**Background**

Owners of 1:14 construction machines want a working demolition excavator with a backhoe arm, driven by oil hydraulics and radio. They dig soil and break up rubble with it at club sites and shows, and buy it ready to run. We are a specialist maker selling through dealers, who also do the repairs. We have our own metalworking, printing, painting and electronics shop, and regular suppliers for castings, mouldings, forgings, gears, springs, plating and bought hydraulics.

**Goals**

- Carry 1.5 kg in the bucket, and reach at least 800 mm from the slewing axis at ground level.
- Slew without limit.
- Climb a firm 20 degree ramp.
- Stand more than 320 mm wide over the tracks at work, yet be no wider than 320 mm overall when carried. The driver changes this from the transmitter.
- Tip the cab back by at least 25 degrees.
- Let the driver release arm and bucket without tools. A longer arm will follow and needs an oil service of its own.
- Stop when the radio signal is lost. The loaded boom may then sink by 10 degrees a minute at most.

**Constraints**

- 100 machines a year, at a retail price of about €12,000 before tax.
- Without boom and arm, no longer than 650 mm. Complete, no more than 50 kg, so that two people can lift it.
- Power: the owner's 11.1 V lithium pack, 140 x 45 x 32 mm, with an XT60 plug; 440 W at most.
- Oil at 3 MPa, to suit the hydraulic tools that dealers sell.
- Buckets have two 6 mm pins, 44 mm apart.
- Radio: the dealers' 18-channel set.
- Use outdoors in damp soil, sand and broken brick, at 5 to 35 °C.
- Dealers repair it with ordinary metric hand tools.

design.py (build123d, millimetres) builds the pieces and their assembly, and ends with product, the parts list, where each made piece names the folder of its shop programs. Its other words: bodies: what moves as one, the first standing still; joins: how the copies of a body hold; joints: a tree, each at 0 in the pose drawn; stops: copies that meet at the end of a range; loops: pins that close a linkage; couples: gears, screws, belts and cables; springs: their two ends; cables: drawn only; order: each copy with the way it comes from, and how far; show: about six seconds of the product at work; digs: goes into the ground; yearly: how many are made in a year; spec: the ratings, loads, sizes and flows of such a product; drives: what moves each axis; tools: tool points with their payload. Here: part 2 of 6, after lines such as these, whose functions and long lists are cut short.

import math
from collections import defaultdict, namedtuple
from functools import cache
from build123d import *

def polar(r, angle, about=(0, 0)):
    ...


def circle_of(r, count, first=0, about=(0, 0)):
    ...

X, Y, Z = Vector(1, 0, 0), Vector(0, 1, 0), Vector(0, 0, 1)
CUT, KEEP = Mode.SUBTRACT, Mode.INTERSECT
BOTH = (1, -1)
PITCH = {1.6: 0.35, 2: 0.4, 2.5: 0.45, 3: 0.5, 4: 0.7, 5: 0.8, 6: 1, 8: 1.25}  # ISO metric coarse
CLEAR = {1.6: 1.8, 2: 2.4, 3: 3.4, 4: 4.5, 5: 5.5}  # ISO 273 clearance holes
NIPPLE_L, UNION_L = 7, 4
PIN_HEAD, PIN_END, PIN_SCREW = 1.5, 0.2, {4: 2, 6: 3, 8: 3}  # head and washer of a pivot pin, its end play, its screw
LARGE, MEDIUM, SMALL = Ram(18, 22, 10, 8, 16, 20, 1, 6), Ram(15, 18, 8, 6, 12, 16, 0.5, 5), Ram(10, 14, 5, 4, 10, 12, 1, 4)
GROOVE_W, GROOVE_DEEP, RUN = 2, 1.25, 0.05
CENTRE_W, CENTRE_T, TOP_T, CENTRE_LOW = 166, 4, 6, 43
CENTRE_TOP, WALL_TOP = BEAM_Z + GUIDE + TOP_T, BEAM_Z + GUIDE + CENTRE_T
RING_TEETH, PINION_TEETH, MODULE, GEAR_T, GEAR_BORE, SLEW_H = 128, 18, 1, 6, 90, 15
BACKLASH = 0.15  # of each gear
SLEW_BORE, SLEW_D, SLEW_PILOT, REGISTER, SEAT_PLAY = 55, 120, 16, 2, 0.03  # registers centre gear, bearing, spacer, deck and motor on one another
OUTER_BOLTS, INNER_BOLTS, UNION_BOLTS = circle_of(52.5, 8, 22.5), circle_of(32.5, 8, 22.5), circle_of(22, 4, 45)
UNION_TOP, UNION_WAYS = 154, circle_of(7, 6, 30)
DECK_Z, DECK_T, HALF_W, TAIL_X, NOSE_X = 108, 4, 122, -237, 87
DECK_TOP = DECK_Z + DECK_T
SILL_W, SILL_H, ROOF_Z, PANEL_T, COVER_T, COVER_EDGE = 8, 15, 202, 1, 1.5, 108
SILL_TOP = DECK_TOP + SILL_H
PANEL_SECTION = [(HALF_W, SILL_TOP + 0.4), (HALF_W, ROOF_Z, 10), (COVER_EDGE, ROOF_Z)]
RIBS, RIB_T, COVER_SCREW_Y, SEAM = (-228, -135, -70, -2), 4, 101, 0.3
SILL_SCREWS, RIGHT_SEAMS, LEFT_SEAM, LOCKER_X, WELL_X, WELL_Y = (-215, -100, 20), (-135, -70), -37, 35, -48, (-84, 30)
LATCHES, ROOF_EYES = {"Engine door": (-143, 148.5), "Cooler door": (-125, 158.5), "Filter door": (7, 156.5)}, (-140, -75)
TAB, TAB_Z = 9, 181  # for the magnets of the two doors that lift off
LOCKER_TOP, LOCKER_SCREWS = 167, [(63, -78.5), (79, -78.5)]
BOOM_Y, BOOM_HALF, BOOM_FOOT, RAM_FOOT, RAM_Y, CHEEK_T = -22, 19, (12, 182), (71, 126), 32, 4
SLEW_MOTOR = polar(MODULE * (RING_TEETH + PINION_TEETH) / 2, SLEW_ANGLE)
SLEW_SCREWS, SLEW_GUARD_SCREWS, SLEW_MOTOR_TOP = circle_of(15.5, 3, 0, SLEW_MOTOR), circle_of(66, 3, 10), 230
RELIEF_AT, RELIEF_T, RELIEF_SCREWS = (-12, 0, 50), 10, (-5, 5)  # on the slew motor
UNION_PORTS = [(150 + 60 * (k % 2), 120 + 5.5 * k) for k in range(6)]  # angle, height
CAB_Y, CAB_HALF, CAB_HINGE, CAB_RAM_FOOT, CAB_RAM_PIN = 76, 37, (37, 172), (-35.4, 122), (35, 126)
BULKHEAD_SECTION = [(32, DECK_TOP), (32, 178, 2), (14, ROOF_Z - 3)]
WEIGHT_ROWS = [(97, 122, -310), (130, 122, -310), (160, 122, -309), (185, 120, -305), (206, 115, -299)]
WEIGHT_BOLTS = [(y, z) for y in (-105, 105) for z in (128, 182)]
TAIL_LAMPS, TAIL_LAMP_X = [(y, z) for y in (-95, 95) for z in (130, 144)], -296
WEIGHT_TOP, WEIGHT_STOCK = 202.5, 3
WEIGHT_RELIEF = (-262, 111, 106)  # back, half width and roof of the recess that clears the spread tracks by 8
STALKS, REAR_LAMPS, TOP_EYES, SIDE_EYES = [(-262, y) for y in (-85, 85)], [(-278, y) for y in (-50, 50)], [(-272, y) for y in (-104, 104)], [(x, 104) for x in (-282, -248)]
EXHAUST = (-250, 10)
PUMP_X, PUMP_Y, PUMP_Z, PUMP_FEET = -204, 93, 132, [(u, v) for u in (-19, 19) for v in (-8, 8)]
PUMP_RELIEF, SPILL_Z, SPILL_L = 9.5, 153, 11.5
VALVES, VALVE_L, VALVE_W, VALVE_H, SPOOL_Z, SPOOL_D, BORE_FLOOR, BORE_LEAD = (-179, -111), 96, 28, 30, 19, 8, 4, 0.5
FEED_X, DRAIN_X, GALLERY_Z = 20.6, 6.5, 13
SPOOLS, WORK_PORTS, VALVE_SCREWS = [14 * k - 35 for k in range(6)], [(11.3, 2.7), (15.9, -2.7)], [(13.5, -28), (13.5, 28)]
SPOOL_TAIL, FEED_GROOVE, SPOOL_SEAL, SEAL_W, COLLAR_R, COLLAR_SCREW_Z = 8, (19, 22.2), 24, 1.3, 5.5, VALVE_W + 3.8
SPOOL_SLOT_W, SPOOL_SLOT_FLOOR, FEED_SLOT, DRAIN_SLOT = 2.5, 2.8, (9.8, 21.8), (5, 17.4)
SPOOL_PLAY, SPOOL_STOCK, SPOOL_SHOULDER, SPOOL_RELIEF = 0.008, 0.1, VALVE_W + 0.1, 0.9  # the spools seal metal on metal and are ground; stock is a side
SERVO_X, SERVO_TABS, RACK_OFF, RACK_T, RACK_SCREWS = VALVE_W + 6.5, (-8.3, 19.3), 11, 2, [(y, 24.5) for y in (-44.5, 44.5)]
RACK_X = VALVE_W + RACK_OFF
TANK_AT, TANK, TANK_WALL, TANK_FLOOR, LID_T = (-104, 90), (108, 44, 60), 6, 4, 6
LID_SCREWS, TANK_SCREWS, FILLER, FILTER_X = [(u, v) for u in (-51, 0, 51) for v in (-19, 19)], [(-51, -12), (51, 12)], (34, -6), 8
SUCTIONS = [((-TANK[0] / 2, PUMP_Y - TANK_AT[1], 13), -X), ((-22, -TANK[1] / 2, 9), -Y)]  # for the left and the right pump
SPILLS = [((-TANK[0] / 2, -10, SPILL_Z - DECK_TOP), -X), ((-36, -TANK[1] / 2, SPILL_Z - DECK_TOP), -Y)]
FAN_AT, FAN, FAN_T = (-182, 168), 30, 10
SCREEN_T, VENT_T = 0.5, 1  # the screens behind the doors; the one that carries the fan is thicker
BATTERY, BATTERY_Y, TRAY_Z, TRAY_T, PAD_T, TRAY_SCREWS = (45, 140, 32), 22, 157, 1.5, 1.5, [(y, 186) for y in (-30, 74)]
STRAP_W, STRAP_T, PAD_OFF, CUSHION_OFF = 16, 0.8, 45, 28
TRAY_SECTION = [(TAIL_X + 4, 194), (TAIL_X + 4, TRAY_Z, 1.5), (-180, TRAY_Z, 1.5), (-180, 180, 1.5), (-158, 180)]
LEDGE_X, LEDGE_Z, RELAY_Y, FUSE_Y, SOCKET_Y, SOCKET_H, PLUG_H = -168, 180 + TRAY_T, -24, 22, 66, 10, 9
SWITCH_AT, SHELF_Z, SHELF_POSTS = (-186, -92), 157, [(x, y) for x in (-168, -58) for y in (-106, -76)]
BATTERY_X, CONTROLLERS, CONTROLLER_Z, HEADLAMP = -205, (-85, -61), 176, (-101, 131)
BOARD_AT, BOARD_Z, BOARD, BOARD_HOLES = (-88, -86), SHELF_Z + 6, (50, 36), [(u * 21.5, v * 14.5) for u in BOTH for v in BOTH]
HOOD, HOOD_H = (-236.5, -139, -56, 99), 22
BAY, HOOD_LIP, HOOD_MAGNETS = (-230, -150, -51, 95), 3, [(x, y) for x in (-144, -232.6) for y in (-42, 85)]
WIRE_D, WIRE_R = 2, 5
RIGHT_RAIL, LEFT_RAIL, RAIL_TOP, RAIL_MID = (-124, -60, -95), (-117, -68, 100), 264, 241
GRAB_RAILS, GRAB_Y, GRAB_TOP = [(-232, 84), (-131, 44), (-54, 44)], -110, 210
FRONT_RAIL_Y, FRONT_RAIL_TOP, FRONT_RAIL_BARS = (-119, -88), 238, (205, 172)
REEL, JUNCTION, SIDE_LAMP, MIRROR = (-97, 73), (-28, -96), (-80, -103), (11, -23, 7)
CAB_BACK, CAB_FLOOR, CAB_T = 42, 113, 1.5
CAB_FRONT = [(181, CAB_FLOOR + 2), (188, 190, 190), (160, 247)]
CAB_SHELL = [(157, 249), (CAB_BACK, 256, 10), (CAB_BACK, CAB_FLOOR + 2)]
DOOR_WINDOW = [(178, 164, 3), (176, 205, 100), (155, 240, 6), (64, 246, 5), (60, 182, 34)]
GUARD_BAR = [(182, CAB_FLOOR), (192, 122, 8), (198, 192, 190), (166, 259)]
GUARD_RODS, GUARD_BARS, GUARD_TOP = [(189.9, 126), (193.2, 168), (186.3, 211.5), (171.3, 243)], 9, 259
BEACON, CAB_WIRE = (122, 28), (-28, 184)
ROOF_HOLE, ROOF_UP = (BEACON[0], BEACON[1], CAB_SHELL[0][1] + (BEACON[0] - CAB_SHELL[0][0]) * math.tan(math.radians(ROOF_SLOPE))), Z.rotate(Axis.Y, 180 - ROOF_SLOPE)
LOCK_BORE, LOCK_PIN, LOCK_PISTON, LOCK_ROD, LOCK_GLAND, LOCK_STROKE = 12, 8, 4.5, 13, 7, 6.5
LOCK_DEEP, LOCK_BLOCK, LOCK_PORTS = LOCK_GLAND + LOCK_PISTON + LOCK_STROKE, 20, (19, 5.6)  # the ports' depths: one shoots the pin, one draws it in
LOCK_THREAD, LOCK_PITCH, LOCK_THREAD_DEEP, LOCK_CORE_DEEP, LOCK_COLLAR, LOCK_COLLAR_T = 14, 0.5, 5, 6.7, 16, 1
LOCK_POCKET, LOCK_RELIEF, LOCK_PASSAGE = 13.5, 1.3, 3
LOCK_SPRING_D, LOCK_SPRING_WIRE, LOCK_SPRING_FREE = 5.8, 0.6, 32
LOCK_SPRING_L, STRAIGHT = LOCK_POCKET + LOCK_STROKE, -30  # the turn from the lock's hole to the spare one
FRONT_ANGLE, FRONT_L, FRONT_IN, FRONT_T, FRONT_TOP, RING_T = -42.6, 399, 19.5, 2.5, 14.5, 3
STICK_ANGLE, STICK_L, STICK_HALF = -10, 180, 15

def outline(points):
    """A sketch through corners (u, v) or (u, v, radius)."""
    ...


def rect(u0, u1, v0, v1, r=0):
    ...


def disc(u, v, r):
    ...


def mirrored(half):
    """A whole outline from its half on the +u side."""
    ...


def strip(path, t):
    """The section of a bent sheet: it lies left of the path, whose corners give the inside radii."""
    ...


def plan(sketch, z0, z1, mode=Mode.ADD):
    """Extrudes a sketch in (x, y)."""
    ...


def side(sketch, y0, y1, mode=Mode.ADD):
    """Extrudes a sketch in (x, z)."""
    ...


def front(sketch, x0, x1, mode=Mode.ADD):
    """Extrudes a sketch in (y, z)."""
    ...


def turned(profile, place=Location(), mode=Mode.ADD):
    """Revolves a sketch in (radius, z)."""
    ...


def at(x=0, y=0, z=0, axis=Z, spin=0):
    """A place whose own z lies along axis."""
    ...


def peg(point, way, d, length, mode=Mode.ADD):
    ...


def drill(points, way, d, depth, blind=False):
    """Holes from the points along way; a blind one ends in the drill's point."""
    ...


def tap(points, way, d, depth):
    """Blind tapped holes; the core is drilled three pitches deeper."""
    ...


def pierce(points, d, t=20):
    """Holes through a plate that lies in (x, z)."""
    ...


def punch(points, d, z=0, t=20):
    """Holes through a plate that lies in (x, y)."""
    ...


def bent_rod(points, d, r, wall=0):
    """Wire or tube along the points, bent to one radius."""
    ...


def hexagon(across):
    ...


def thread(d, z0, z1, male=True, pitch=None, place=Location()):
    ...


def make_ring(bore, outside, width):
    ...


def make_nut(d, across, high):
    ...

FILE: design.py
@cache
def make_lashing_bracket():
    with BuildPart() as p:
        front([(44, CENTRE_LOW - 4), (51, CENTRE_LOW - 4), (51, 57, 12), (42, 71), (42, WALL_TOP), (35, WALL_TOP), (35, 69), (44, 55, 8)], -3, 3)
    return p.part


@cache
def make_tow_lug():
    with BuildPart() as p:
        side([(0, 56), (13, 66, 6), (13, WALL_TOP - 2, 6), (0, WALL_TOP - 2)], -3, 3)
        pierce([(6.5, 71)], 5)
    return p.part


@cache
def make_lashing_eye():
    with BuildPart() as p:
        side([(0, -7), (12, -7, 6), (12, 7, 6), (0, 7)], -3, 3)
        pierce([(6, 0)], 5)
    return p.part


def gear_outline(teeth):
    """Involute teeth of 20 degrees; a tooth stands on +x."""
    r, face = MODULE * teeth / 2, []
    base, roll = r * math.cos(math.radians(20)), lambda a: math.tan(a) - a
    half = lambda q: math.degrees((math.pi * MODULE / 2 - BACKLASH) / (2 * r) + roll(math.radians(20)) - roll(math.acos(min(1, base / q))))
    radii = [r - 1.25 * MODULE, r - 0.5 * MODULE, r + 0.25 * MODULE, r + MODULE] if teeth < 40 else [r - 1.25 * MODULE, r + MODULE]
    for k in range(teeth):
        face += [polar(q, 360 * k / teeth - half(q)) for q in radii] + [polar(q, 360 * k / teeth + half(q)) for q in reversed(radii)]
    return face


@cache
def make_ring_gear():
    r = (SLEW_D + SEAT_PLAY) / 2
    with BuildPart() as p:
        plan(gear_outline(RING_TEETH), 0, GEAR_T + REGISTER)
        turned([(0, GEAR_T), (r, GEAR_T), (r, GEAR_T + REGISTER - 0.5), (r + 0.5, GEAR_T + REGISTER), (0, GEAR_T + REGISTER)], mode=CUT)
        punch([(0, 0)], GEAR_BORE)
        punch(OUTER_BOLTS, CLEAR[5])
    return p.part


@cache
def make_slew_outer_ring():
    with BuildPart() as p:
        turned([(42.5, 0), (SLEW_D / 2 - 0.6, 0), (SLEW_D / 2, 0.6), (SLEW_D / 2, SLEW_H), (42.5, SLEW_H), (42.5, 11), (45.5, 7.5), (42.5, 4)])
        punch(OUTER_BOLTS, CLEAR[5])
        punch(OUTER_BOLTS, 9.5, SLEW_H, 5.5)
    return p.part


@cache
def make_slew_inner_ring():
    with BuildPart() as p:
        turned([(SLEW_BORE / 2, 0), (42.45, 0), (42.45, 4), (45.45, 7.5), (42.45, 11), (42.45, SLEW_H), (SLEW_BORE / 2 + 0.6, SLEW_H), (SLEW_BORE / 2, SLEW_H - 0.6)])
        punch(INNER_BOLTS, 5)
    return p.part


@cache
def make_union_spindle():
    top = UNION_TOP - CENTRE_TOP
    with BuildPart() as p:
        turned([(0, -TOP_T), (12, -TOP_T), (12, 0), (24.8, 0), (24.8, 4), (11, 4), (11, top - 2), (13, top - 2), (13, top), (0, top)])
        for q in UNION_WAYS:
            peg((*q, -TOP_T), -Z, 4, 4)
        punch(UNION_BOLTS, CLEAR[3], 0, 5)
    return p.part


# ---------------------------------------------------------------- deck and slew drive


def deck_plate(stock):
    """stock stays in the two holes that are bored together."""
    with BuildPart() as p:
        plan([(TAIL_X, -HALF_W), (NOSE_X, -HALF_W, 3), (NOSE_X, -72, 2), (75, -72, 2), (75, 28, 2), (NOSE_X, 28, 2), (NOSE_X, CAB_Y + CAB_HALF, 3), (42, CAB_Y + CAB_HALF), (42, HALF_W), (TAIL_X, HALF_W)], 0, DECK_T)
        punch([(0, 0)], SLEW_BORE - stock)
        plan(rect(-2.1, 2.1, 20, 30), -1, 5, CUT)  # takes the union's drive key
        punch([SLEW_MOTOR], SLEW_PILOT + SEAT_PLAY - stock)
        punch(INNER_BOLTS, CLEAR[5])
        punch([(x, s * (HALF_W - SILL_W / 2)) for x in SILL_SCREWS for s in BOTH] + SHELF_POSTS, CLEAR[3])
        punch([(x + u, v) for x in VALVES for u, v in VALVE_SCREWS] + [(TANK_AT[0] + u, TANK_AT[1] + v) for u, v in TANK_SCREWS], CLEAR[3])
        punch([TANK_AT], 9)  # under the tank's drain plug
        punch(SLEW_SCREWS + SLEW_GUARD_SCREWS + LOCKER_SCREWS + [(PUMP_X + u, s * PUMP_Y + v) for u, v in PUMP_FEET for s in BOTH], 3)
    return p.part


@cache
def make_deck():
    return deck_plate(0)


def ram_foot_outline():
    return [(74, DECK_TOP), (RAM_FOOT[0] + 11, RAM_FOOT[1] - 6, 8), (RAM_FOOT[0] + 11, RAM_FOOT[1] + 10, 10)]


@cache
def make_boom_cheek():
    with BuildPart() as p:
        side([(-44, DECK_TOP), (-28, DECK_TOP), (-28, UNION_TOP + 3, 12), (28, UNION_TOP + 3, 12), (28, DECK_TOP), *ram_foot_outline(), (56, 140, 20), (BOOM_FOOT[0] + 4, BOOM_FOOT[1] + 24, 15), (-44, 158, 20)], -CHEEK_T / 2, CHEEK_T / 2)
        pierce([BOOM_FOOT, RAM_FOOT], LARGE.pin)
    return p.part


@cache
def make_ram_foot_lug():
    with BuildPart() as p:
        side([(57, DECK_TOP), *ram_foot_outline(), (RAM_FOOT[0] - 9, RAM_FOOT[1] + 10, 9)], -CHEEK_T / 2, CHEEK_T / 2)
        pierce([RAM_FOOT], LARGE.pin)
    return p.part


@cache
def make_rear_wall():
    with BuildPart() as p:
        front([(-113, DECK_TOP), (113, DECK_TOP), (113, 197, 6), (-113, 197, 6)], TAIL_X, TAIL_X + 4)
        front(rect(-60, 60, 126, 150, 8), TAIL_X, TAIL_X + 4, CUT)  # lamp wires
        drill([(TAIL_X, y, z) for y, z in WEIGHT_BOLTS], X, CLEAR[5], 4)
        drill([(TAIL_X, y, z) for y, z in TRAY_SCREWS], X, 3, 4)
    return p.part


@cache
def make_cab_bulkhead():
    with BuildPart() as p:
        side(strip(BULKHEAD_SECTION, 2), CAB_Y - 40, CAB_Y + 36)
        front(rect(CAB_Y - 16, CAB_Y + 16, DECK_TOP + 3, 146, 3), 25, 35, CUT)
    return p.part


def small_lug(reach):
    with BuildPart() as p:
        side([(-reach, -5), (4, -4.2, 4), (4, 4.2, 4), (-reach, 5)], -1.5, 1.5)
        pierce([(0, 0)], SMALL.pin)
    return p.part


@cache
def make_hinge_lug():
    return small_lug(CAB_HINGE[0] - BULKHEAD_SECTION[0][0])


@cache
def make_cab_ram_lug():
    return small_lug(CAB_RAM_FOOT[1] - DECK_TOP)


@cache
def make_slew_spacer():
    r, top = (SLEW_BORE - SEAT_PLAY) / 2, DECK_Z - CENTRE_TOP - GEAR_T - SLEW_H
    with BuildPart() as p:
        turned([(25, -REGISTER), (r - 0.5, -REGISTER), (r, 0.5 - REGISTER), (r, 0), (41.5, 0), (41.5, top), (r, top), (r, top + REGISTER - 1), (r - 1, top + REGISTER), (25, top + REGISTER)])
        punch(INNER_BOLTS, CLEAR[5])
    return p.part


@cache
def make_slew_guard():
    with BuildPart() as p:
        turned(rect(62, 72, -2.5, 0))
        plan(disc(*SLEW_MOTOR, 15), -2.5, 0)
        for angle in range(0, 360, 20):
            inside, low = (82, -8.5) if angle == 300 else (68, -14)  # one stands outside the pinion, over the tracks
            plan([polar(r, angle + a) for r, a in ((inside, -5.5), (inside + 5, -5.5), (inside + 5, 5.5), (inside, 5.5))], low, 0)
        punch([SLEW_MOTOR], 17)
        punch(SLEW_GUARD_SCREWS, CLEAR[3])
    return p.part


@cache
def make_union_housing():
    with BuildPart() as p:
        turned(rect(11.03, 19, DECK_Z, UNION_TOP - 2.1))
        side(mirrored([(2, DECK_Z + REGISTER + 0.2), (2, DECK_TOP + 1), (0.7, DECK_TOP + 4)]), 18, 29.5)  # the drive key, pointed to find its slot
        for angle, z in UNION_PORTS:
            peg((*polar(18, angle), z), (*polar(1, angle), 0), 4, 7.5)
    return p.part


@cache
def make_slew_motor():
    top = SLEW_MOTOR_TOP - DECK_TOP
    with BuildPart() as p:
        turned([(0, 0), (4.03, 0), (4.03, -13), (SLEW_PILOT / 2, -13), (SLEW_PILOT / 2, 0), (18.5, 0), (18.5, 3), (12, 3), (12, 60), (10, 62), (10, top - 5), (12, top - 5), (12, top - 1.5), (0, top - 1.5)])
        for q in circle_of(9, 6):
            peg((*q, top - 2), Z, 3, 2)
        plan(rect(RELIEF_AT[0], 0, -8, 8), RELIEF_AT[2] - 8, RELIEF_AT[2] + 8)  # port face
        drill([(*RELIEF_AT[:2], RELIEF_AT[2] + z) for z in RELIEF_SCREWS], X, 2, 5.5)
        punch(circle_of(15.5, 3), CLEAR[3], 0, 4)
    return p.part


@cache
def make_slew_relief():  # lets the upper body run out at 3.5 MPa when the valve shuts
    with BuildPart() as p:
        front(rect(-9, 9, -8, 8, 1), -RELIEF_T, 0)
        for y in (-5, 5):
            peg((-RELIEF_T, y, 0), -X, 4, NIPPLE_L)
            peg((-RELIEF_T / 2, y, -8), -Z, 6, 4)
        drill([(0, 0, z) for z in RELIEF_SCREWS], -X, CLEAR[2], RELIEF_T)
    return p.part


@cache
def make_slew_shaft():
    with BuildPart() as p:
        peg((0, 0, -0.1), -Z, 8, 28)
        plan(rect(3.5, 5, -4, 4), -31, -14, CUT)
    return p.part


def pinion_hub():
    turned([(0, GEAR_T), (7.5, GEAR_T), (7.5, 13.5), (7, 14), (0, 14)])
    punch([(0, 0)], 8)


@cache
def make_slew_pinion():
    with BuildPart() as p:
        plan(gear_outline(PINION_TEETH), 0, GEAR_T)
        pinion_hub()
        drill([(7.5, 0, 10)], -X, 3, 4)
    return p.part


# ---------------------------------------------------------------- counterweight


def weight_plan(half, rear, z):
    """The counterweight's outline at one height; its sides lean in toward the back, for draft."""
    corner = (rear + 16, half - 1.6)
    return Plane.XY.offset(z) * outline([(TAIL_X + WEIGHT_STOCK, -half), (TAIL_X + WEIGHT_STOCK, half), (*corner, 9), (rear - 6, 0, 330), (corner[0], -corner[1], 9)])


def tapered_pocket(sketch, smaller, x0, x1):
    loft([Plane.YZ.offset(x0) * outline(sketch), Plane.YZ.offset(x1) * outline(smaller)], mode=CUT)


def weight_casting():
    """With stock on its top and on the face that meets the rear wall."""
    with BuildPart() as p:
        loft([weight_plan(half, rear, z) for z, half, rear in WEIGHT_ROWS])
        add(Solid.make_loft([weight_plan(half, -316, z).outer_wire() for z, half in ((97, 122.4), (110, 122.4))]))
        side([(TAIL_X + WEIGHT_STOCK, 97.5), (TAIL_X + WEIGHT_STOCK, WEIGHT_TOP + 2.8), (-325, WEIGHT_TOP + 1), (-325, 99.4)], -130, 130, KEEP)
        plan([(-292, -108), (-292, 108), (-302, 106, 6), (-322, 0, 330), (-302, -106, 6)], 109, 120)  # bumper
        tapered_pocket(rect(-44, 44, 127, 153, 3), rect(-42, 42, 129, 151, 2), -313, -304.5)
        tapered_pocket([(-52, 160, 3), (52, 160, 3), (66, 208, 3), (-66, 208, 3)], [(-48, 164, 3), (48, 164, 3), (62, 208, 3), (-62, 208, 3)], -313, -300)
        tapered_pocket([(-7, 192, 2), (7, 192, 2), (15, 208, 2), (-15, 208, 2)], [(-6, 194, 2), (6, 194, 2), (13, 208, 2), (-13, 208, 2)], -306, -290)
        for y, z in TAIL_LAMPS:
            tapered_pocket(rect(y - 10, y + 10, z - 4.5, z + 4.5, 4.4), rect(y - 8.5, y + 8.5, z - 3.5, z + 3.5, 3.4), -305, TAIL_LAMP_X + 1)
    return p.part


def weight_core(beyond):
    """The hollow behind the rear wall; its print reaches beyond the wall's face."""
    with BuildPart() as p:
        front(rect(-93, 93, 115, 189, 12), -284, TAIL_X + beyond)
        fillet(p.edges().group_by(Axis.X)[0], 4)
    return p.part


@cache
def make_counterweight():
    with BuildPart() as p:
        add(weight_casting())
        add(weight_core(WEIGHT_STOCK), mode=CUT)
        front(rect(-130, 130, 90, 210), TAIL_X, TAIL_X + 5, CUT)
        plan(rect(-330, TAIL_X, -130, 130), WEIGHT_TOP, 210, CUT)
        plan(rect(WEIGHT_RELIEF[0], TAIL_X + 15, -WEIGHT_RELIEF[1], WEIGHT_RELIEF[1], 10), 90, WEIGHT_RELIEF[2], CUT)
        tap([(TAIL_X, y, z) for y, z in WEIGHT_BOLTS], -X, 5, 12)
        tap([(*q, WEIGHT_TOP) for q in STALKS + TOP_EYES + REAR_LAMPS + [EXHAUST]], -Z, 3, 6)
        drill([(*q, WEIGHT_TOP) for q in REAR_LAMPS], -Z, 2.5, 18)  # the lamps' wires
        for s in BOTH:
            tap([(x, s * 122.4, z) for x, z in SIDE_EYES], -Y * s, 3, 7)
    return p.part


@cache
def make_tail_lamp():
    with BuildPart() as p:
        front(rect(-7.5, 7.5, -3, 3, 2.9), -4.5, 0)
        fillet(p.edges().group_by(Axis.X)[0], 1.5)
    return p.part


@cache
def make_antenna_stalk():
    with BuildPart() as p:
        turned([(0, -5.5), (1, -5.5), (1.5, -5), (1.5, -1.6), (1.1, -1.6), (1.1, 0), (2.6, 0), (2.6, 37), (7, 37), (7, 41), (10, 44), (10, 46), (8, 48.5), (0, 48.5)])
        for angle in range(0, 360, 60):
            drill([(*polar(7, angle), 39)], Vector(*polar(-1, angle)), 2, 1.5, blind=True)
    return p.part


@cache
def make_exhaust_stack():
    with BuildPart() as p:
        turned([(0, -5.5), (1, -5.5), (1.5, -5), (1.5, -1.6), (1.1, -1.6), (1.1, 0), (9, 0), (9, 14), (5.5, 18), (5.5, 27), (4.5, 27), (4.5, 17), (0, 14.3)])
    return p.part


@cache
def make_eye_bolt():
    with BuildPart() as p:
        turned([(0, -5), (1.5, -5), (1.5, 0), (2.8, 0), (2.8, 1.6), (0, 1.6)])
        add(at(0, 0, 5, Y) * Solid.make_torus(3.2, 1.1))
    return p.part


@cache
def make_work_lamp():
    with BuildPart() as p:
        turned([(0, -2.5), (1.5, -2.5), (1.5, 0), (2.5, 0), (2.5, 6), (0, 6)])
        front(rect(-5, 5, 5, 15, 2), -3, 3.5)
        front(rect(-4, 4, 6, 14, 1.5), 3, 4, CUT)
    return p.part


# ---------------------------------------------------------------- walls and covers


def sill(end):
    with BuildPart() as p:
        front(rect(-SILL_W / 2, SILL_W / 2, 0, SILL_H), TAIL_X + SEAM, end)
        tap([(x, 0, 0) for x in SILL_SCREWS], Z, 3, 7)
    return p.part


@cache
def make_right_sill():
    return sill(NOSE_X - 3)


@cache
def make_left_sill():
    return sill(41)


@cache
def make_wall_rib():
    inside, top = HALF_W - PANEL_T, ROOF_Z - COVER_T
    with BuildPart() as p:
        front([(HALF_W - SILL_W, SILL_TOP), (inside, SILL_TOP), (inside, ROOF_Z - PANEL_T, 10), (COVER_EDGE, ROOF_Z - PANEL_T), (COVER_EDGE, top), (96, top), (96, top - 6), (HALF_W - SILL_W, top - 6, 6)], -RIB_T / 2, RIB_T / 2)
        punch([(0, COVER_SCREW_Y)], 2, top, 6)
    return p.part


def panel(x0, x1):
    """A side panel; it is drawn on the left and turned round for the right."""
    front(strip(PANEL_SECTION, PANEL_T), x0 + SEAM, x1 - SEAM)


def window(points):
    side(points, HALF_W - 3, HALF_W + 1, CUT)


def latch_window(door, s):
    x, z = LATCHES[door]
    window(rect(s * x - 3, s * x + 3, z - 3.5, z + 3.5, 1))


@cache
def make_door_latch():  # a dummy
    with BuildPart() as p:
        plan(rect(-2.85, 2.85, -3.35, 3.35, 1), -0.9, 0)
        plan(rect(-3.8, 3.8, -4.3, 4.3, 1.2), 0, 0.8)
        plan(rect(-2, 2, -2.5, 2.5, 0.6), 0.2, 0.8, CUT)
    return p.part


@cache
def make_magnet_tab():
    with BuildPart() as p:
        side(rect(-TAB / 2, TAB / 2, -TAB / 2, TAB / 2), 0, 3)
        pierce([(0, 0)], 5.2)
    return p.part


@cache
def make_roof_eye():
    with BuildPart() as p:
        side([(-4, 0), (4, 0), (3.5, 8, 3.3), (-3.5, 8, 3.3)], -1, 1)
        pierce([(0, 4.3)], 3)
    return p.part


@cache
def make_engine_door():
    with BuildPart() as p:
        panel(-RIGHT_SEAMS[0], -TAIL_X)
        for k in range(5):
            window(rect(211 - 2.3 * k, 224.5 - 2.3 * k, 149.8 + 4.8 * k, 152.2 + 4.8 * k, 1))
        latch_window("Engine door", -1)
    return p.part


@cache
def make_tank_door():
    with BuildPart() as p:
        panel(-RIGHT_SEAMS[1], -RIGHT_SEAMS[0])
    return p.part


@cache
def make_front_door():
    with BuildPart() as p:
        panel(-LOCKER_X, -RIGHT_SEAMS[1])
        side([(-40, LOCKER_TOP), (-19, LOCKER_TOP), (-6, 190), (-6, 205), (-40, 205)], 100, 125, CUT)
        window(rect(14, 21, 132, 134, 0.9))
        for x in (-30, 64):
            window(disc(x, 132, 0.9))
    return p.part


@cache
def make_cooler_door():
    with BuildPart() as p:
        panel(TAIL_X, LEFT_SEAM)
        window([(-220, 155, 3), (-154, 149, 3), (-140, 187, 3), (-203, 184, 3)])
        for k in range(5):
            window(rect(-116, -47 if k < 3 else -66, 144 + 9 * k, 151.5 + 9 * k, 1))
        latch_window("Cooler door", 1)
    return p.part


@cache
def make_filter_door():
    with BuildPart() as p:
        panel(LEFT_SEAM, 41)
        side([(45, 172), (23, 190), (23, 205), (45, 205)], 100, 125, CUT)
        latch_window("Filter door", 1)
    return p.part


def screen(x0, x1, z0, z1, rim=4, t=SCREEN_T):
    """Half of it is open."""
    with BuildPart() as p:
        side(rect(x0, x1, z0, z1), SCREEN_T / 2 - t, SCREEN_T / 2)
        for k in range(int((x1 - x0 - 2 * rim + 2) // 4)):
            side(rect(x0 + rim + 4 * k, x0 + rim + 4 * k + 2, z0 + rim, z1 - rim), -1, 1, CUT)
    return p.part


@cache
def make_vent_screen():
    return screen(-225, -138, 143, 190, t=VENT_T)


@cache
def make_cooler_screen():
    return screen(-121, -73, 141, 190)


@cache
def make_louvre_screen():
    return screen(-67, -40, 141, 190)


@cache
def make_engine_screen():
    return screen(-225.5, -198.5, 147, 174, 2.5)


@cache
def make_locker():
    shape = lambda w: [(2, DECK_TOP - w), (NOSE_X - 1 - w, DECK_TOP - w), (NOSE_X - 1 - w, 130), (78 - w, LOCKER_TOP - w, 9 - w), (19 - w, LOCKER_TOP - w), (4 - w, ROOF_Z - 3 - w), (2 - w, ROOF_Z - 3 - w)]
    with BuildPart() as p:
        side(shape(0), -HALF_W, WELL_Y[0])
        side(shape(2), -HALF_W + 2, WELL_Y[0] - 2, CUT)
        side(rect(0, NOSE_X, DECK_TOP, SILL_TOP + 0.4), -HALF_W, SILL_W - HALF_W + 0.3, CUT)
        side(rect(0, LOCKER_X + SEAM, DECK_TOP, ROOF_Z), -HALF_W, PANEL_T - HALF_W + 0.3, CUT)
        side(rect(0, 12, 189, ROOF_Z), -HALF_W, -COVER_EDGE - 2, CUT)
        plan(rect(58, 84, WELL_Y[0] - 1, -73, 1), DECK_TOP, DECK_TOP + 3)  # foot
        punch(LOCKER_SCREWS, CLEAR[3], DECK_TOP, 4)
        side(rect(71, 77, 143, 149, 1), -HALF_W, 0.8 - HALF_W, CUT)  # door lock
        front(rect(-110, -92, 114, 141, 2), NOSE_X - 4, NOSE_X + 7)  # headlamp housing
        front(rect(-107, -95, 124, 138, 1.5), NOSE_X + 3, NOSE_X + 8, CUT)
        drill([(NOSE_X + 4, *HEADLAMP)], -X, 3.3, 10)
        for y in FRONT_RAIL_Y:
            peg((26, y, LOCKER_TOP - 8), Z, 4, 7)
            drill([(26, y, LOCKER_TOP)], -Z, WIRE_D + 0.3, 6)
    return p.part


@cache
def make_headlamp():
    with BuildPart() as p:
        turned([(0, 0), (1.9, 0), (1.9, 1), (1.5, 1), (1.5, 5.2, 1.45), (0, 5.2)])
        plan(rect(-1.5, 1.5, -0.25, 0.25), -4, 0)
    return p.part


def rail_feet(rail):
    return [(x, rail[2]) for x in rail[:2]]


def bay(w):
    """The opening over the battery, set in by w."""
    x0, x1, y0, y1 = BAY
    return outline([(x0 + w, y0 + w, 2), (x1 - w, y0 + w, 2), (x1 - w, y1 - w, 14 - w), (x0 + w, y1 - w, 2)])


@cache
def make_rear_cover():
    with BuildPart() as p:
        plan(rect(TAIL_X + SEAM, -130, -COVER_EDGE + SEAM, COVER_EDGE - SEAM, 1), -COVER_T, 0)
        plan(bay(0), -2, 1, CUT)
        punch([(PUMP_X, s * (PUMP_Y + PUMP_RELIEF)) for s in BOTH], 4)  # a key sets the relief valves through these
        punch([(x, s * COVER_SCREW_Y) for x in RIBS[:2] for s in BOTH], CLEAR[2])
        punch([SWITCH_AT], 12.3)
    return p.part


@cache
def make_front_cover():
    edge = COVER_EDGE - SEAM
    with BuildPart() as p:
        plan([(-129.6, -edge), (1.6, -edge), (1.6, WELL_Y[0]), (WELL_X, WELL_Y[0], 4), (WELL_X, WELL_Y[1], 4), (14, WELL_Y[1]), (14, edge), (-129.6, edge)], -COVER_T, 0)
        punch([(x, s * COVER_SCREW_Y) for x in RIBS[2:] for s in BOTH], CLEAR[2])
        punch(rail_feet(RIGHT_RAIL) + [(LEFT_RAIL[0], LEFT_RAIL[2]), (LEFT_RAIL[1] + 10, LEFT_RAIL[2])], WIRE_D + 0.1)
        punch([SIDE_LAMP], 3)
        punch([(TANK_AT[0] + FILLER[0], TANK_AT[1] + FILLER[1])], 13)  # oil filler
    return p.part


@cache
def make_engine_hood():
    x0, x1, y0, y1 = HOOD
    ring = lambda z, w, lean: Plane.XY.offset(z) * outline(rect(x0 + w + lean / 2, x1 - w - lean, y0 + w + lean, y1 - w - lean, 6 - w))
    with BuildPart() as p:
        loft([ring(0, 0, 0), ring(HOOD_H - 8, 0, 1.5), ring(HOOD_H, 0, 9)], ruled=True)
        loft([ring(0, 2, 0), ring(HOOD_H - 9, 2, 1.5), ring(HOOD_H - 2, 2, 8)], ruled=True, mode=CUT)
        for k in range(4):  # louvres
            plan(rect(-219 + 9 * k, -214 + 9 * k, y0 + 4, y0 + 24, 1), HOOD_H - 6, HOOD_H, CUT)
            plan(rect(-222 + 18 * k, -208 + 18 * k, y1 - 12, y1, 1), 7, HOOD_H - 4, CUT)
        plan(outline(rect(x0 + 1, x1 - 1, y0 + 1, y1 - 1, 5)) - bay(1.5), 0, 2)
        plan(bay(0.3) - bay(1.5), -HOOD_LIP, 0)
        for x, y in HOOD_MAGNETS:
            plan(rect(x - 3, x + 3.8, y - 4, y + 4), 0, 6)
        drill([(*q, 0) for q in HOOD_MAGNETS], Z, 5.3, 3)
    return p.part


@cache
def make_hose_reel():
    with BuildPart() as p:
        turned([(0, -17), (13.5, -17), (13.5, -15), (10.5, -15), (10.5, 15), (13.5, 15), (13.5, 17), (0, 17)], at(0, 0, 31, Y))
        for s in BOTH:
            side([(-11, 0), (11, 0), (4, 35, 3), (-4, 35, 3)], s * 18 - 1, s * 18 + 1)
        plan(rect(-11, 11, -19, 19), 0, 2)
    return p.part


@cache
def make_spray_box():
    with BuildPart() as p:
        plan(rect(-14, 14, -9, 9, 1.5), 14, 35)
        plan(rect(-11, 11, -6, 6), 0, 14)
        plan(rect(-9, 9, -4, 4), 0, 32, CUT)
        side(rect(10, 12, 25, 31), -9, -8, CUT)
        peg((-14, 0, 26), -X, 6, 5)
    return p.part


def wire(points, r=WIRE_R):
    """Handrail wire in the plane (x, z)."""
    with BuildPart() as p:
        bent_rod([(x, 0, z) for x, z in points], WIRE_D, r)
    return p.part


def hoop(x0, x1, z0, z1):
    return [(x0, z0), (x0, z1), (x1, z1), (x1, z0)]


@cache
def make_right_rail():
    return wire(hoop(*RIGHT_RAIL[:2], ROOF_Z - COVER_T, RAIL_TOP))


@cache
def make_right_knee_rail():
    return wire([(RIGHT_RAIL[0] + 1, 0), (RIGHT_RAIL[1] - 1, 0)])


@cache
def make_rail_post():
    return wire([(0, 1), (0, RAIL_TOP - RAIL_MID - 1)])


@cache
def make_left_rail():
    x0, x1 = LEFT_RAIL[:2]
    return wire([(x0, ROOF_Z - COVER_T), (x0, RAIL_TOP + 8), (x1 - 2, RAIL_TOP + 8), (x1 + 10, RAIL_TOP - 5), (x1 + 10, ROOF_Z - COVER_T)])


@cache
def make_left_knee_rail():
    return wire([(LEFT_RAIL[0] + 1, 0), (LEFT_RAIL[1] + 9, 0)])


@cache
def make_long_grab_rail():
    return wire(hoop(0, GRAB_RAILS[0][1], ROOF_Z, GRAB_TOP), 3)


@cache
def make_short_grab_rail():
    return wire(hoop(0, GRAB_RAILS[1][1], ROOF_Z, GRAB_TOP), 3)


FRONT_RAIL = [(26, LOCKER_TOP - 6), (26, 174), (13, 200), (13, FRONT_RAIL_TOP), (77, FRONT_RAIL_TOP), (116, 136), (116, 110), (NOSE_X, 110)]


def front_rail_x(z):
    (x0, z0), (x1, z1) = FRONT_RAIL[4:6]
    return x0 + (x1 - x0) * (z - z0) / (z1 - z0) - 1.46


@cache
def make_front_rail():
    return wire(FRONT_RAIL)


@cache
def make_front_knee_rail():
    return wire([(14, 0), (front_rail_x(FRONT_RAIL_BARS[0]), 0)])


@cache
def make_front_foot_rail():
    return wire([(27, 0), (front_rail_x(FRONT_RAIL_BARS[1]), 0)])


@cache
def make_front_post():
    return wire([(0, FRONT_RAIL_BARS[1] + 1), (0, FRONT_RAIL_BARS[0] - 1)])


@cache
def make_mirror_stalk():
    with BuildPart() as p:
        bent_rod([(0, -WIRE_D / 2, 0), (0, -8, 0), (4, -12, -9), (*MIRROR[:2], -9), MIRROR], WIRE_D, 3)
    return p.part


@cache
def make_mirror():
    with BuildPart() as p:
        front(rect(-5, 5, -10, 8, 3), -2.6, -0.4)
        turned([(0, -9), (2.4, -9), (2.4, 2, 1), (0, 2)])  # socket on its back
        drill([(0, 0, -10)], Z, WIRE_D + 0.3, 10)
    return p.part


# ---------------------------------------------------------------- oil supply and valves


@cache
def make_pump():
    z = PUMP_Z - DECK_TOP
    with BuildPart() as p:
        plan(rect(-23, 23, -12, 12, 3), 0, 3)
        side(rect(-15, 15, 2, z + 15, 4), -15, 15)
        peg((0, -15, z), -Y, 24, 10)
        peg((0, -25, z), -Y, 36, 52)
        peg((0, PUMP_RELIEF, z + 15), Z, 9, 10)  # relief valve, set from above, and its nipple to the tank
        peg((0, PUMP_RELIEF, SPILL_Z - DECK_TOP), -Y, 5, SPILL_L)
        for u in BOTH:
            peg((15 * u, 0, z - 7), X * u, 9, 7)
            peg((15 * u, 0, z + 8), X * u, 6, 7)
        punch(PUMP_FEET, CLEAR[3], 0, 4)
    return p.part


@cache
def make_tank():
    l, w, h = TANK[0] / 2, TANK[1] / 2, TANK[2]
    with BuildPart() as p:
        plan(rect(-l, l, -w, w, 3), 0, h)
        plan(rect(TANK_WALL - l, l - TANK_WALL, TANK_WALL - w, w - TANK_WALL, 9), TANK_FLOOR, h, CUT)
        tap([(*q, h) for q in LID_SCREWS], -Z, 2, 7)
        tap([(*q, 0) for q in TANK_SCREWS], Z, 3, 6)
        drill([(0, 0, 0)], Z, 6, TANK_FLOOR)  # drain
        for ports, d in ((SUCTIONS, 8), (SPILLS, 5)):
            for point, way in ports:
                drill([point], -way, d, TANK_WALL + 3)
    return p.part


@cache
def make_tank_gasket():
    l, w = TANK[0] / 2, TANK[1] / 2
    with BuildPart() as p:
        plan(rect(-l, l, -w, w, 3), 0, 0.5)
        plan(rect(TANK_WALL - l, l - TANK_WALL, TANK_WALL - w, w - TANK_WALL, 9), 0, 1, CUT)
        punch(LID_SCREWS, CLEAR[2])
    return p.part


@cache
def make_tank_lid():
    l, w = TANK[0] / 2, TANK[1] / 2
    with BuildPart() as p:
        plan(rect(-l, l, -w, w, 3), 0, LID_T)
        punch(LID_SCREWS, CLEAR[2])
        punch([FILLER, (FILTER_X, 0)], 8)
    return p.part


@cache
def make_breather():
    """Its head stands out of the front cover; the dipstick hangs under it."""
    with BuildPart() as p:
        turned([(0, -32), (1, -32), (1, -LID_T), (4, -LID_T), (4, 0), (6, 0), (6, 28, 1), (0, 28)])
        punch([(2.2, 0)], 1, 11, 17)
    return p.part


@cache
def make_return_filter():
    with BuildPart() as p:
        turned([(2, -48), (3, -48), (3, -LID_T), (4, -LID_T), (4, 0), (10, 0), (10, 18), (8, 20), (0, 20), (0, 2), (2, 2)])
        for x in (-4, 4):
            peg((x, 0, 11), -Y, 6, 16)
    return p.part


def hose_nipple(d, bore, sleeve, across):
    with BuildPart() as p:
        turned([(bore / 2, -5), (d / 2, -5), (d / 2, 0), (sleeve / 2, 0), (sleeve / 2, 9), (bore / 2, 9)])
        plan(outline(hexagon(across)) - disc(0, 0, d / 2), 0, 3)
    return p.part


@cache
def make_large_nipple():
    return hose_nipple(8, 5.5, 9, 11)


@cache
def make_spill_nipple():
    return hose_nipple(5, 2.5, 5.5, 8)


@cache
def make_fan():
    with BuildPart() as p:
        plan(outline(rect(-FAN / 2, FAN / 2, -FAN / 2, FAN / 2, 2)) - disc(0, 0, FAN / 2 - 0.8), 0, FAN_T)
        peg((0, 0, 0.5), Z, 14, FAN_T - 0.5)
        for angle in range(45, 360, 90):
            plan(Rot(0, 0, angle) * outline(rect(6, FAN / 2, -0.8, 0.8)), FAN_T - 1.5, FAN_T)
    return p.part


@cache
def make_large_elbow():
    with BuildPart() as p:
        turned([(0, -6), (3, -6), (3, 0), (4, 0), (4, 8), (0, 8)])
        peg((0, 0, 4), X, 6, 11)
        drill([(0, 0, -6)], Z, 2.6, 11.5)
        drill([(11, 0, 4)], -X, 2.5, 11)
    return p.part

@cache
def make_pressure_gauge():
    with BuildPart() as p:
        turned([(0, -6), (3, -6), (3, 0), (4, 0), (4, 5), (10, 5), (10, 15), (9, 15), (9, 14), (0, 14)])
    return p.part


@cache
def make_valve_block():
    """Six rotary valves in blind bores. Both galleries break in from below, the work ports from above; no seal passes a port."""
    r = SPOOL_D / 2
    with BuildPart() as p:
        side(rect(0, VALVE_W, 0, VALVE_H), -VALVE_L / 2, VALVE_L / 2)
        for y in SPOOLS:
            turned([(0, BORE_FLOOR - 0.6 * r), (r, BORE_FLOOR), (r, VALVE_W - BORE_LEAD), (r + BORE_LEAD, VALVE_W), (0, VALVE_W)], at(0, y, SPOOL_Z, X), CUT)
        for x in (FEED_X, DRAIN_X):
            pierce([(x, GALLERY_Z)], 5, VALVE_L / 2)
            for s in BOTH:
                drill([(x, s * VALVE_L / 2, GALLERY_Z)], -Y * s, 6, 8.5)
        ports = [(u, y + v, VALVE_H) for y in SPOOLS for u, v in WORK_PORTS]
        tap(ports, -Z, 3, 4)
        drill(ports, -Z, 1.6, VALVE_H - SPOOL_Z - 1.5)
        tap([(*q, 0) for q in VALVE_SCREWS], Z, 3, 6)
        tap([(VALVE_W, *q) for q in RACK_SCREWS], -X, 3, 6)
    return p.part


@cache
def make_valve_spool():
    """Two opposite slots carry pressure and two the return, so that the oil presses it neither way. Turned 45 degrees, one of each meets a work port."""
    half = SPOOL_SLOT_W / 2
    with BuildPart() as p:
        add(spool_blank())
        for s in BOTH:
            front(rect(-half, half, *FEED_SLOT, half), s * SPOOL_SLOT_FLOOR, s * SPOOL_D, CUT)
            side(rect(-half, half, *DRAIN_SLOT, half), s * SPOOL_SLOT_FLOOR, s * SPOOL_D, CUT)
        drill([(COLLAR_R, 0, COLLAR_SCREW_Z)], -X, 2, 4)
    return p.part


def spool_blank(stock=0):  # the wheel runs out into a relief at the collar
    r, end, lead = (SPOOL_D - SPOOL_PLAY) / 2 + stock, VALVE_W + 6, 0.3 + stock
    groove = lambda root, z0, z1: [(r, z0), (root, z0), (root, z1), (r, z1)]
    with BuildPart() as p:
        turned([(0, SPOOL_TAIL), (r - lead, SPOOL_TAIL), (r, SPOOL_TAIL + lead), *groove(2.6, *FEED_GROOVE), *groove(3.18, SPOOL_SEAL, SPOOL_SEAL + SEAL_W),
                *groove(3.7, SPOOL_SHOULDER - SPOOL_RELIEF, SPOOL_SHOULDER)[:-1], (COLLAR_R, SPOOL_SHOULDER), (COLLAR_R, end), (2.55, end), (2.55, end - 4), (0, end - 5.5)])
    return p.part


@cache
def make_servo():
    with BuildPart() as p:
        plan(rect(-6, 17, -6, 6, 1), -27, 0)
        plan(rect(-10.5, 21.5, -5.5, 5.5, 1), -8, -6.5)
        punch([(x, 0) for x in SERVO_TABS], 2.6, -7, 2)
        drill([(0, 0, 0)], -Z, 5.06, 4)
    return p.part


@cache
def make_servo_spline():
    with BuildPart() as p:
        peg((0, 0, -3.95), Z, 5, 8.2)
    return p.part


@cache
def make_servo_rack():
    with BuildPart() as p:
        front(rect(-50, 50, SPOOL_Z - 12, SPOOL_Z + 23, 2), RACK_X, RACK_X + RACK_T)
        front(rect(-41.3, 41.3, SPOOL_Z - 6.3, SPOOL_Z + 17.3), RACK_X, RACK_X + RACK_T, CUT)
        drill([(RACK_X, y, SPOOL_Z + z) for y in SPOOLS for z in SERVO_TABS], X, 2, RACK_T)
        drill([(RACK_X, *q) for q in RACK_SCREWS], X, CLEAR[3], RACK_T)
    return p.part


@cache
def make_rack_spacer():
    return make_ring(3.2, 6, RACK_OFF)


# ---------------------------------------------------------------- electrics


def brick(length, width, height):
    with BuildPart() as p:
        plan(rect(-length / 2, length / 2, -width / 2, width / 2, 2), 0, height)
    return p.part


@cache
def make_battery():
    return brick(*BATTERY)


@cache
def make_speed_controller():
    return brick(23, 38, 11)


@cache
def make_receiver():
    return brick(46, 26, 13)


@cache
def make_servo_board():
    return brick(46, 26, 13)


@cache
def make_servo_regulator():
    return brick(38, 16, 10)


@cache
def make_fuse():
    return brick(14, 30, 12)


@cache
def make_branch_fuse():
    return brick(10, 22, 12)


@cache
def make_power_relay():
    return brick(18, 32, 12)


@cache
def make_battery_pad():
    return brick(38, 30, PAD_T)


@cache
def make_battery_cushion():
    return brick(24, 30, 4)


@cache
def make_battery_strap():
    """Goes round the pack; its bow takes a finger."""
    half, top = BATTERY[0] / 2, BATTERY[2]
    with BuildPart() as p:
        side(rect(-half - STRAP_T, half + STRAP_T, -STRAP_T, top + STRAP_T, STRAP_T), -STRAP_W / 2, STRAP_W / 2)
        side(strip([(-16, top), (-13, top + 20, 9), (13, top + 20, 9), (16, top)], STRAP_T), -STRAP_W / 2, STRAP_W / 2)
        side(rect(-half, half, 0, top), -STRAP_W / 2, STRAP_W / 2, CUT)
    return p.part


def xt60(w):
    """The keyed outline of an XT60 plug, set in by w."""
    return [(w - 4, w - 8), (4 - w, w - 8), (4 - w, 5.5 - w / 2), (1.5 - w / 2, 8 - w), (w / 2 - 1.5, 8 - w), (w - 4, 5.5 - w / 2)]


@cache
def make_battery_socket():
    with BuildPart() as p:
        plan(rect(-7, 7, -10, 10, 1), 0, 4)
        plan(xt60(0), 4, SOCKET_H)
        plan(xt60(0.8), 3, SOCKET_H, CUT)
    return p.part


@cache
def make_battery_plug():
    with BuildPart() as p:
        plan(xt60(0.8), 3.2, SOCKET_H)
        plan(xt60(0), SOCKET_H, SOCKET_H + PLUG_H)
    return p.part


@cache
def make_switch_nut():
    return make_nut(12, 14, 2)


@cache
def make_main_switch():
    with BuildPart() as p:
        turned([(0, -14), (5, -14), (5, -10), (6, -10), (6, 0), (7, 0), (7, 0.6), (6, 1.2), (0, 1.2)])
    return p.part


@cache
def make_battery_tray():
    with BuildPart() as p:
        side(strip(TRAY_SECTION, TRAY_T), BATTERY_Y - 68, BATTERY_Y + 62)
        drill([(TAIL_X, y, z) for y, z in TRAY_SCREWS], X, CLEAR[3], 8)
    return p.part


@cache
def make_shelf():
    with BuildPart() as p:
        plan([(-174, -111, 3), (-5, -111, 3), (-5, -83, 3), (-53, -83, 3), (-53, -58, 3), (-174, -58, 3)], 0, 2)
        punch(SHELF_POSTS, CLEAR[3])
        punch([(BOARD_AT[0] + u, BOARD_AT[1] + v) for u, v in BOARD_HOLES], 2)
    return p.part


@cache
def make_shelf_post():
    with BuildPart() as p:
        plan(hexagon(5.5), 0, SHELF_Z - DECK_TOP)
        punch([(0, 0)], 3, 0, 8)
        punch([(0, 0)], 3, SHELF_Z - DECK_TOP, 8)
    return p.part


@cache
def make_board_spacer():
    return make_ring(2.2, 4, 4)


@cache
def make_light_board():
    with BuildPart() as p:
        plan(rect(-BOARD[0] / 2, BOARD[0] / 2, -BOARD[1] / 2, BOARD[1] / 2), 0, 1.6)
        punch(BOARD_HOLES, 2.2)
    return p.part


# ---------------------------------------------------------------- cab: y from its middle


@cache
def make_cab_side():
    with BuildPart() as p:
        side([(CAB_BACK, CAB_FLOOR), (CAB_FRONT[0][0], CAB_FLOOR), CAB_FRONT[1], (159, 249, 6), (CAB_BACK, 256, 11)], -CAB_T / 2, CAB_T / 2)
        side(DOOR_WINDOW, -2, 2, CUT)
        for z in range(134, 165, 5):  # louvres
            side(rect(54, 78, z, z + 1.5), -2, 2, CUT)
    return p.part


@cache
def make_door_hinge():
    with BuildPart() as p:
        peg((0, 0, 0), Z, WIRE_D, 11)
    return p.part


@cache
def make_cab_door():  # does not open
    with BuildPart() as p:
        side([(97, 120, 3), (179.5, 120, 3), (186.3, 190, 188), (157.8, 246.5, 6), (97, 250, 2)], -0.5, 0.5)
        side(DOOR_WINDOW, -2, 2, CUT)
        side(rect(97, 100, 172, 246), -0.5, 0.5)
        side(rect(162, 172, 148, 153, 1), -2, 2, CUT)
    return p.part


@cache
def make_cab_shell():
    with BuildPart() as p:
        side(strip(CAB_SHELL, 1), CAB_T - CAB_HALF, CAB_HALF - CAB_T)
        front(rect(-28, 28, 196, 232, 5), CAB_BACK - 1, CAB_BACK + 2, CUT)
        drill([(CAB_BACK, *CAB_WIRE)], X, 4, 2)  # the beacon's wires
        drill([ROOF_HOLE], -ROOF_UP, 4, 2)
    return p.part


@cache
def make_cab_floor():
    with BuildPart() as p:
        plan(rect(CAB_BACK, GUARD_BAR[0][0] - 1, CAB_T - CAB_HALF, CAB_HALF - CAB_T), CAB_FLOOR, CAB_FLOOR + 2)
        punch([(x, 22 * s) for x in range(80, 171, 30) for s in BOTH], 3, CAB_FLOOR)
    return p.part


@cache
def make_cab_lug():
    return small_lug(CAB_BACK - CAB_RAM_PIN[0])


@cache
def make_windscreen():
    with BuildPart() as p:
        side(strip(CAB_FRONT, 1), CAB_T - CAB_HALF + 0.1, CAB_HALF - CAB_T - 0.1)
    return p.part


@cache
def make_side_pane():
    with BuildPart() as p:
        side([(180, 160, 3), (179, 205, 100), (156, 243, 6), (60, 249, 5), (56, 178, 34)], -0.5, 0.5)
    return p.part


@cache
def make_rear_pane():
    with BuildPart() as p:
        front(rect(-32, 32, 192, 236, 5), CAB_BACK + 1, CAB_BACK + 2)
    return p.part


@cache
def make_seat():
    z = CAB_FLOOR + 2
    with BuildPart() as p:
        plan(rect(72, 112, -16, 16, 3), z, z + 26)
        side([(72, z + 25), (120, z + 25, 3), (120, z + 36, 5), (84, z + 34, 4), (76, z + 84, 4), (65, z + 82, 4)], -17, 17)
        side([(67, z + 80), (73, z + 80), (75, z + 100, 3), (64, z + 100, 3)], -9, 9)
        plan(rect(76, 108, -13, 13), z, z + 24, CUT)
        for s in BOTH:
            side([(74, z), (116, z), (128, z + 34, 3), (124, z + 42, 3), (74, z + 40, 3)], s * 22 - 6, s * 22 + 6)  # consoles
            side(rect(78, 108, z + 51, z + 56, 2), s * 20 - 4, s * 20 + 4)
            peg((82, s * 21, z + 38), Z, 4, 15)
            turned([(0, 0), (4, 0), (1.3, 6), (2.4, 10), (2.4, 17, 2), (0, 17)], Pos(118, s * 22, z + 40))  # joysticks
    return p.part


@cache
def make_guard_bar():
    with BuildPart() as p:
        side(strip(GUARD_BAR, 4), -1, 1)
        side([(170, 108), (181, 108), (181, CAB_FLOOR + 2), (182.4, CAB_FLOOR + 2), (182.4, 124), (170, 124)], -2, 2, CUT)
        side(rect(150, 180, GUARD_TOP - 3, 270), -2, 2, CUT)
        pierce(GUARD_RODS, WIRE_D + 0.1)
    return p.part


@cache
def make_guard_rod():
    with BuildPart() as p:
        peg((0, 0, 1 - CAB_HALF), Z, WIRE_D, 2 * CAB_HALF - 2)
    return p.part


@cache
def make_roof_guard():
    with BuildPart() as p:
        plan(rect(36, 170, -CAB_HALF, CAB_HALF, 3), GUARD_TOP - 3, GUARD_TOP - 1)
        for x in range(48, 160, 10):
            plan(rect(x, x + 6, -30, 22, 1), 250, 262, CUT)
        punch([BEACON], 3.2, GUARD_TOP)
    return p.part


@cache
def make_roof_guard_rail():
    (x0, z0), (x1, z1) = CAB_SHELL[0], CAB_SHELL[1][:2]
    with BuildPart() as p:
        side([(x0 - 2, z0 + (z1 - z0) * 2 / (x0 - x1)), (x0 - 2, GUARD_TOP - 3), (70, GUARD_TOP - 3), (70, z0 + (z1 - z0) * (x0 - 70) / (x0 - x1))], -1, 1)
    return p.part


@cache
def make_beacon():
    with BuildPart() as p:
        turned([(0, -2), (1.5, -2), (1.5, 0), (4.5, 0), (4.5, 2), (3.8, 2), (3.8, 10, 3), (0, 10)])
    return p.part


@cache
def make_cab_handrail():
    with BuildPart() as p:
        bent_rod([(178.5, 0, 186), (178.5, 7, 186), (174, 7, 117), (70, 7, 117), (70, -1, 117)], WIRE_D, 3)
    return p.part


# ---------------------------------------------------------------- pins and bushes


def pivot_pin(d, length):
    """The head bears on z = 0."""
    r, end = d / 2 - 0.02, -length - PIN_END
    with BuildPart() as p:
        turned([(0, end), (r - 0.3, end), (r, end + 0.5), (r, 0), (0.75 * d, 0), (0.75 * d, PIN_HEAD - 0.4), (0.75 * d - 0.4, PIN_HEAD), (0, PIN_HEAD)])
        tap([(0, 0, end)], Z, PIN_SCREW[d], 5.5)
    return p.part


def pin_washer(d):
    with BuildPart() as p:
        turned([(CLEAR[PIN_SCREW[d]] / 2, 0), (0.75 * d, 0), (0.75 * d, PIN_HEAD - 0.4), (0.75 * d - 0.4, PIN_HEAD), (CLEAR[PIN_SCREW[d]] / 2, PIN_HEAD)])
    return p.part


@cache
def make_pin_4x21():
    return pivot_pin(4, 21)


@cache
def make_pin_4x61():
    return pivot_pin(4, 61)


@cache
def make_pin_washer_4():
    return pin_washer(4)


@cache
def make_pin_6x30():
    return pivot_pin(6, 30)


@cache
def make_pin_6x37():
    return pivot_pin(6, 37)


@cache
def make_pin_6x39():
    return pivot_pin(6, 39)


@cache
def make_pin_6x44():
    return pivot_pin(6, 44)


@cache
def make_pin_washer_6():
    return pin_washer(6)


@cache
def make_pin_8x26():
    return pivot_pin(8, 26)


@cache
def make_pin_8x30():
    return pivot_pin(8, 30)


@cache
def make_pin_8x47():
    return pivot_pin(8, 47)


@cache
def make_pin_8x50():
    return pivot_pin(8, 50)


@cache
def make_pin_8x91():
    return pivot_pin(8, 91)


@cache
def make_pin_washer_8():
    return pin_washer(8)


def sleeve(bore, outside, length):
    a, b = bore / 2, outside / 2
    with BuildPart() as p:
        turned([(a + 0.3, 0), (b - 0.3, 0), (b, 0.3), (b, length - 0.3), (b - 0.3, length), (a + 0.3, length), (a, length - 0.3), (a, 0.3)])
    return p.part


def boss(bore, outside, length):
    a, b = bore / 2, outside / 2
    with BuildPart() as p:
        turned([(a, 0), (b - 0.3, 0), (b, 0.3), (b, length - 0.3), (b - 0.3, length), (a, length)])
    return p.part


@cache
def make_large_boss():
    return boss(10, 16, 2 * BOOM_HALF)


@cache
def make_small_boss():
    return boss(8, 12, 2 * STICK_HALF)


@cache
def make_large_bush():
    return sleeve(8.02, 10.03, 10)


@cache
def make_small_bush():
    return sleeve(6.02, 8.03, 8)


def doubler(bore, outside):
    """A ring that is welded on round a pin's hole."""
    a, b = bore / 2, outside / 2
    with BuildPart() as p:
        turned([(a, 0), (b, 0), (b, RING_T - 0.3), (b - 0.3, RING_T), (a, RING_T)])
    return p.part


@cache
def make_large_ring():
    return doubler(LARGE.pin, 17)


@cache
def make_lock_ring():
    return doubler(LOCK_PIN, 17)


@cache
def make_small_ring():
    return doubler(MEDIUM.pin, 13)


@cache
def make_lock_pin():  # its tapered nose draws the hole into line
    r, root, pin = LOCK_BORE / 2 - RUN, LOCK_BORE / 2 - 0.82, LOCK_PIN / 2 - 0.03
    with BuildPart() as p:
        turned([(0, -LOCK_PISTON), (r - 0.4, -LOCK_PISTON), (r, 0.4 - LOCK_PISTON), (r, -2.9), (root, -2.9), (root, -1.6), (r, -1.6), (r, -0.3), (r - 0.3, 0), (pin, 0), (pin, LOCK_ROD - 1.2), (pin - 0.7, LOCK_ROD), (0, LOCK_ROD)])
        drill([(0, 0, -LOCK_PISTON)], Z, 6, LOCK_POCKET - 0.1, blind=True)  # the spring bears on the drill's cone
    return p.part


@cache
def make_lock_spring():  # keeps the pin shot without oil, with 7 N; 11 N drawn in
    with BuildPart() as p:
        turned(rect(LOCK_SPRING_D / 2 - LOCK_SPRING_WIRE, LOCK_SPRING_D / 2, 0, LOCK_SPRING_L))
    return p.part


@cache
def make_lock_gland():  # the oil comes in round its neck
    r, a, collar, seat = LOCK_THREAD / 2, LOCK_PIN / 2, LOCK_COLLAR / 2 - RUN, LOCK_GLAND - LOCK_COLLAR_T
    with BuildPart() as p:
        turned([(a, 0), (5.25, 0), (5.25, 2.8), (r - 0.3, 2.8), (r, 3.1), (r, seat - LOCK_RELIEF), (r - 0.45, seat - LOCK_RELIEF), (r - 0.45, seat), (collar, seat), (collar, LOCK_GLAND), (a, LOCK_GLAND),
                (a, 4.8), (a + 0.8, 4.8), (a + 0.8, 3.5), (a, 3.5)])
        drill([(*q, LOCK_GLAND) for q in circle_of(5.6, 4)], -Z, 1.2, 1, blind=True)  # for a pin spanner
    return p.part


def lock_bore(mouth):
    """The cylinder of a lock pin; a cone leads the piston's ring in. z of the mouth is outward."""
    r, g, core = LOCK_BORE / 2, LOCK_THREAD / 2, (LOCK_THREAD - LOCK_PITCH) / 2
    turned([(0, 0), (LOCK_COLLAR / 2, 0), (LOCK_COLLAR / 2, -LOCK_COLLAR_T), (g, -LOCK_COLLAR_T), (g, -LOCK_THREAD_DEEP), (core, -LOCK_THREAD_DEEP), (core, -LOCK_CORE_DEEP),
            (r, -LOCK_CORE_DEEP - (core - r) / math.tan(math.radians(30))), (r, -LOCK_DEEP), (0, -LOCK_DEEP)], mouth, CUT)


def lock_ports(points, way):
    drill(points, way, 3, 3.6)
    drill(points, way, 3 - PITCH[3], 5.5, blind=True)


def lock_thread(mouth):
    return thread(LOCK_THREAD, -LOCK_COLLAR_T, -LOCK_THREAD_DEEP, False, LOCK_PITCH, mouth)
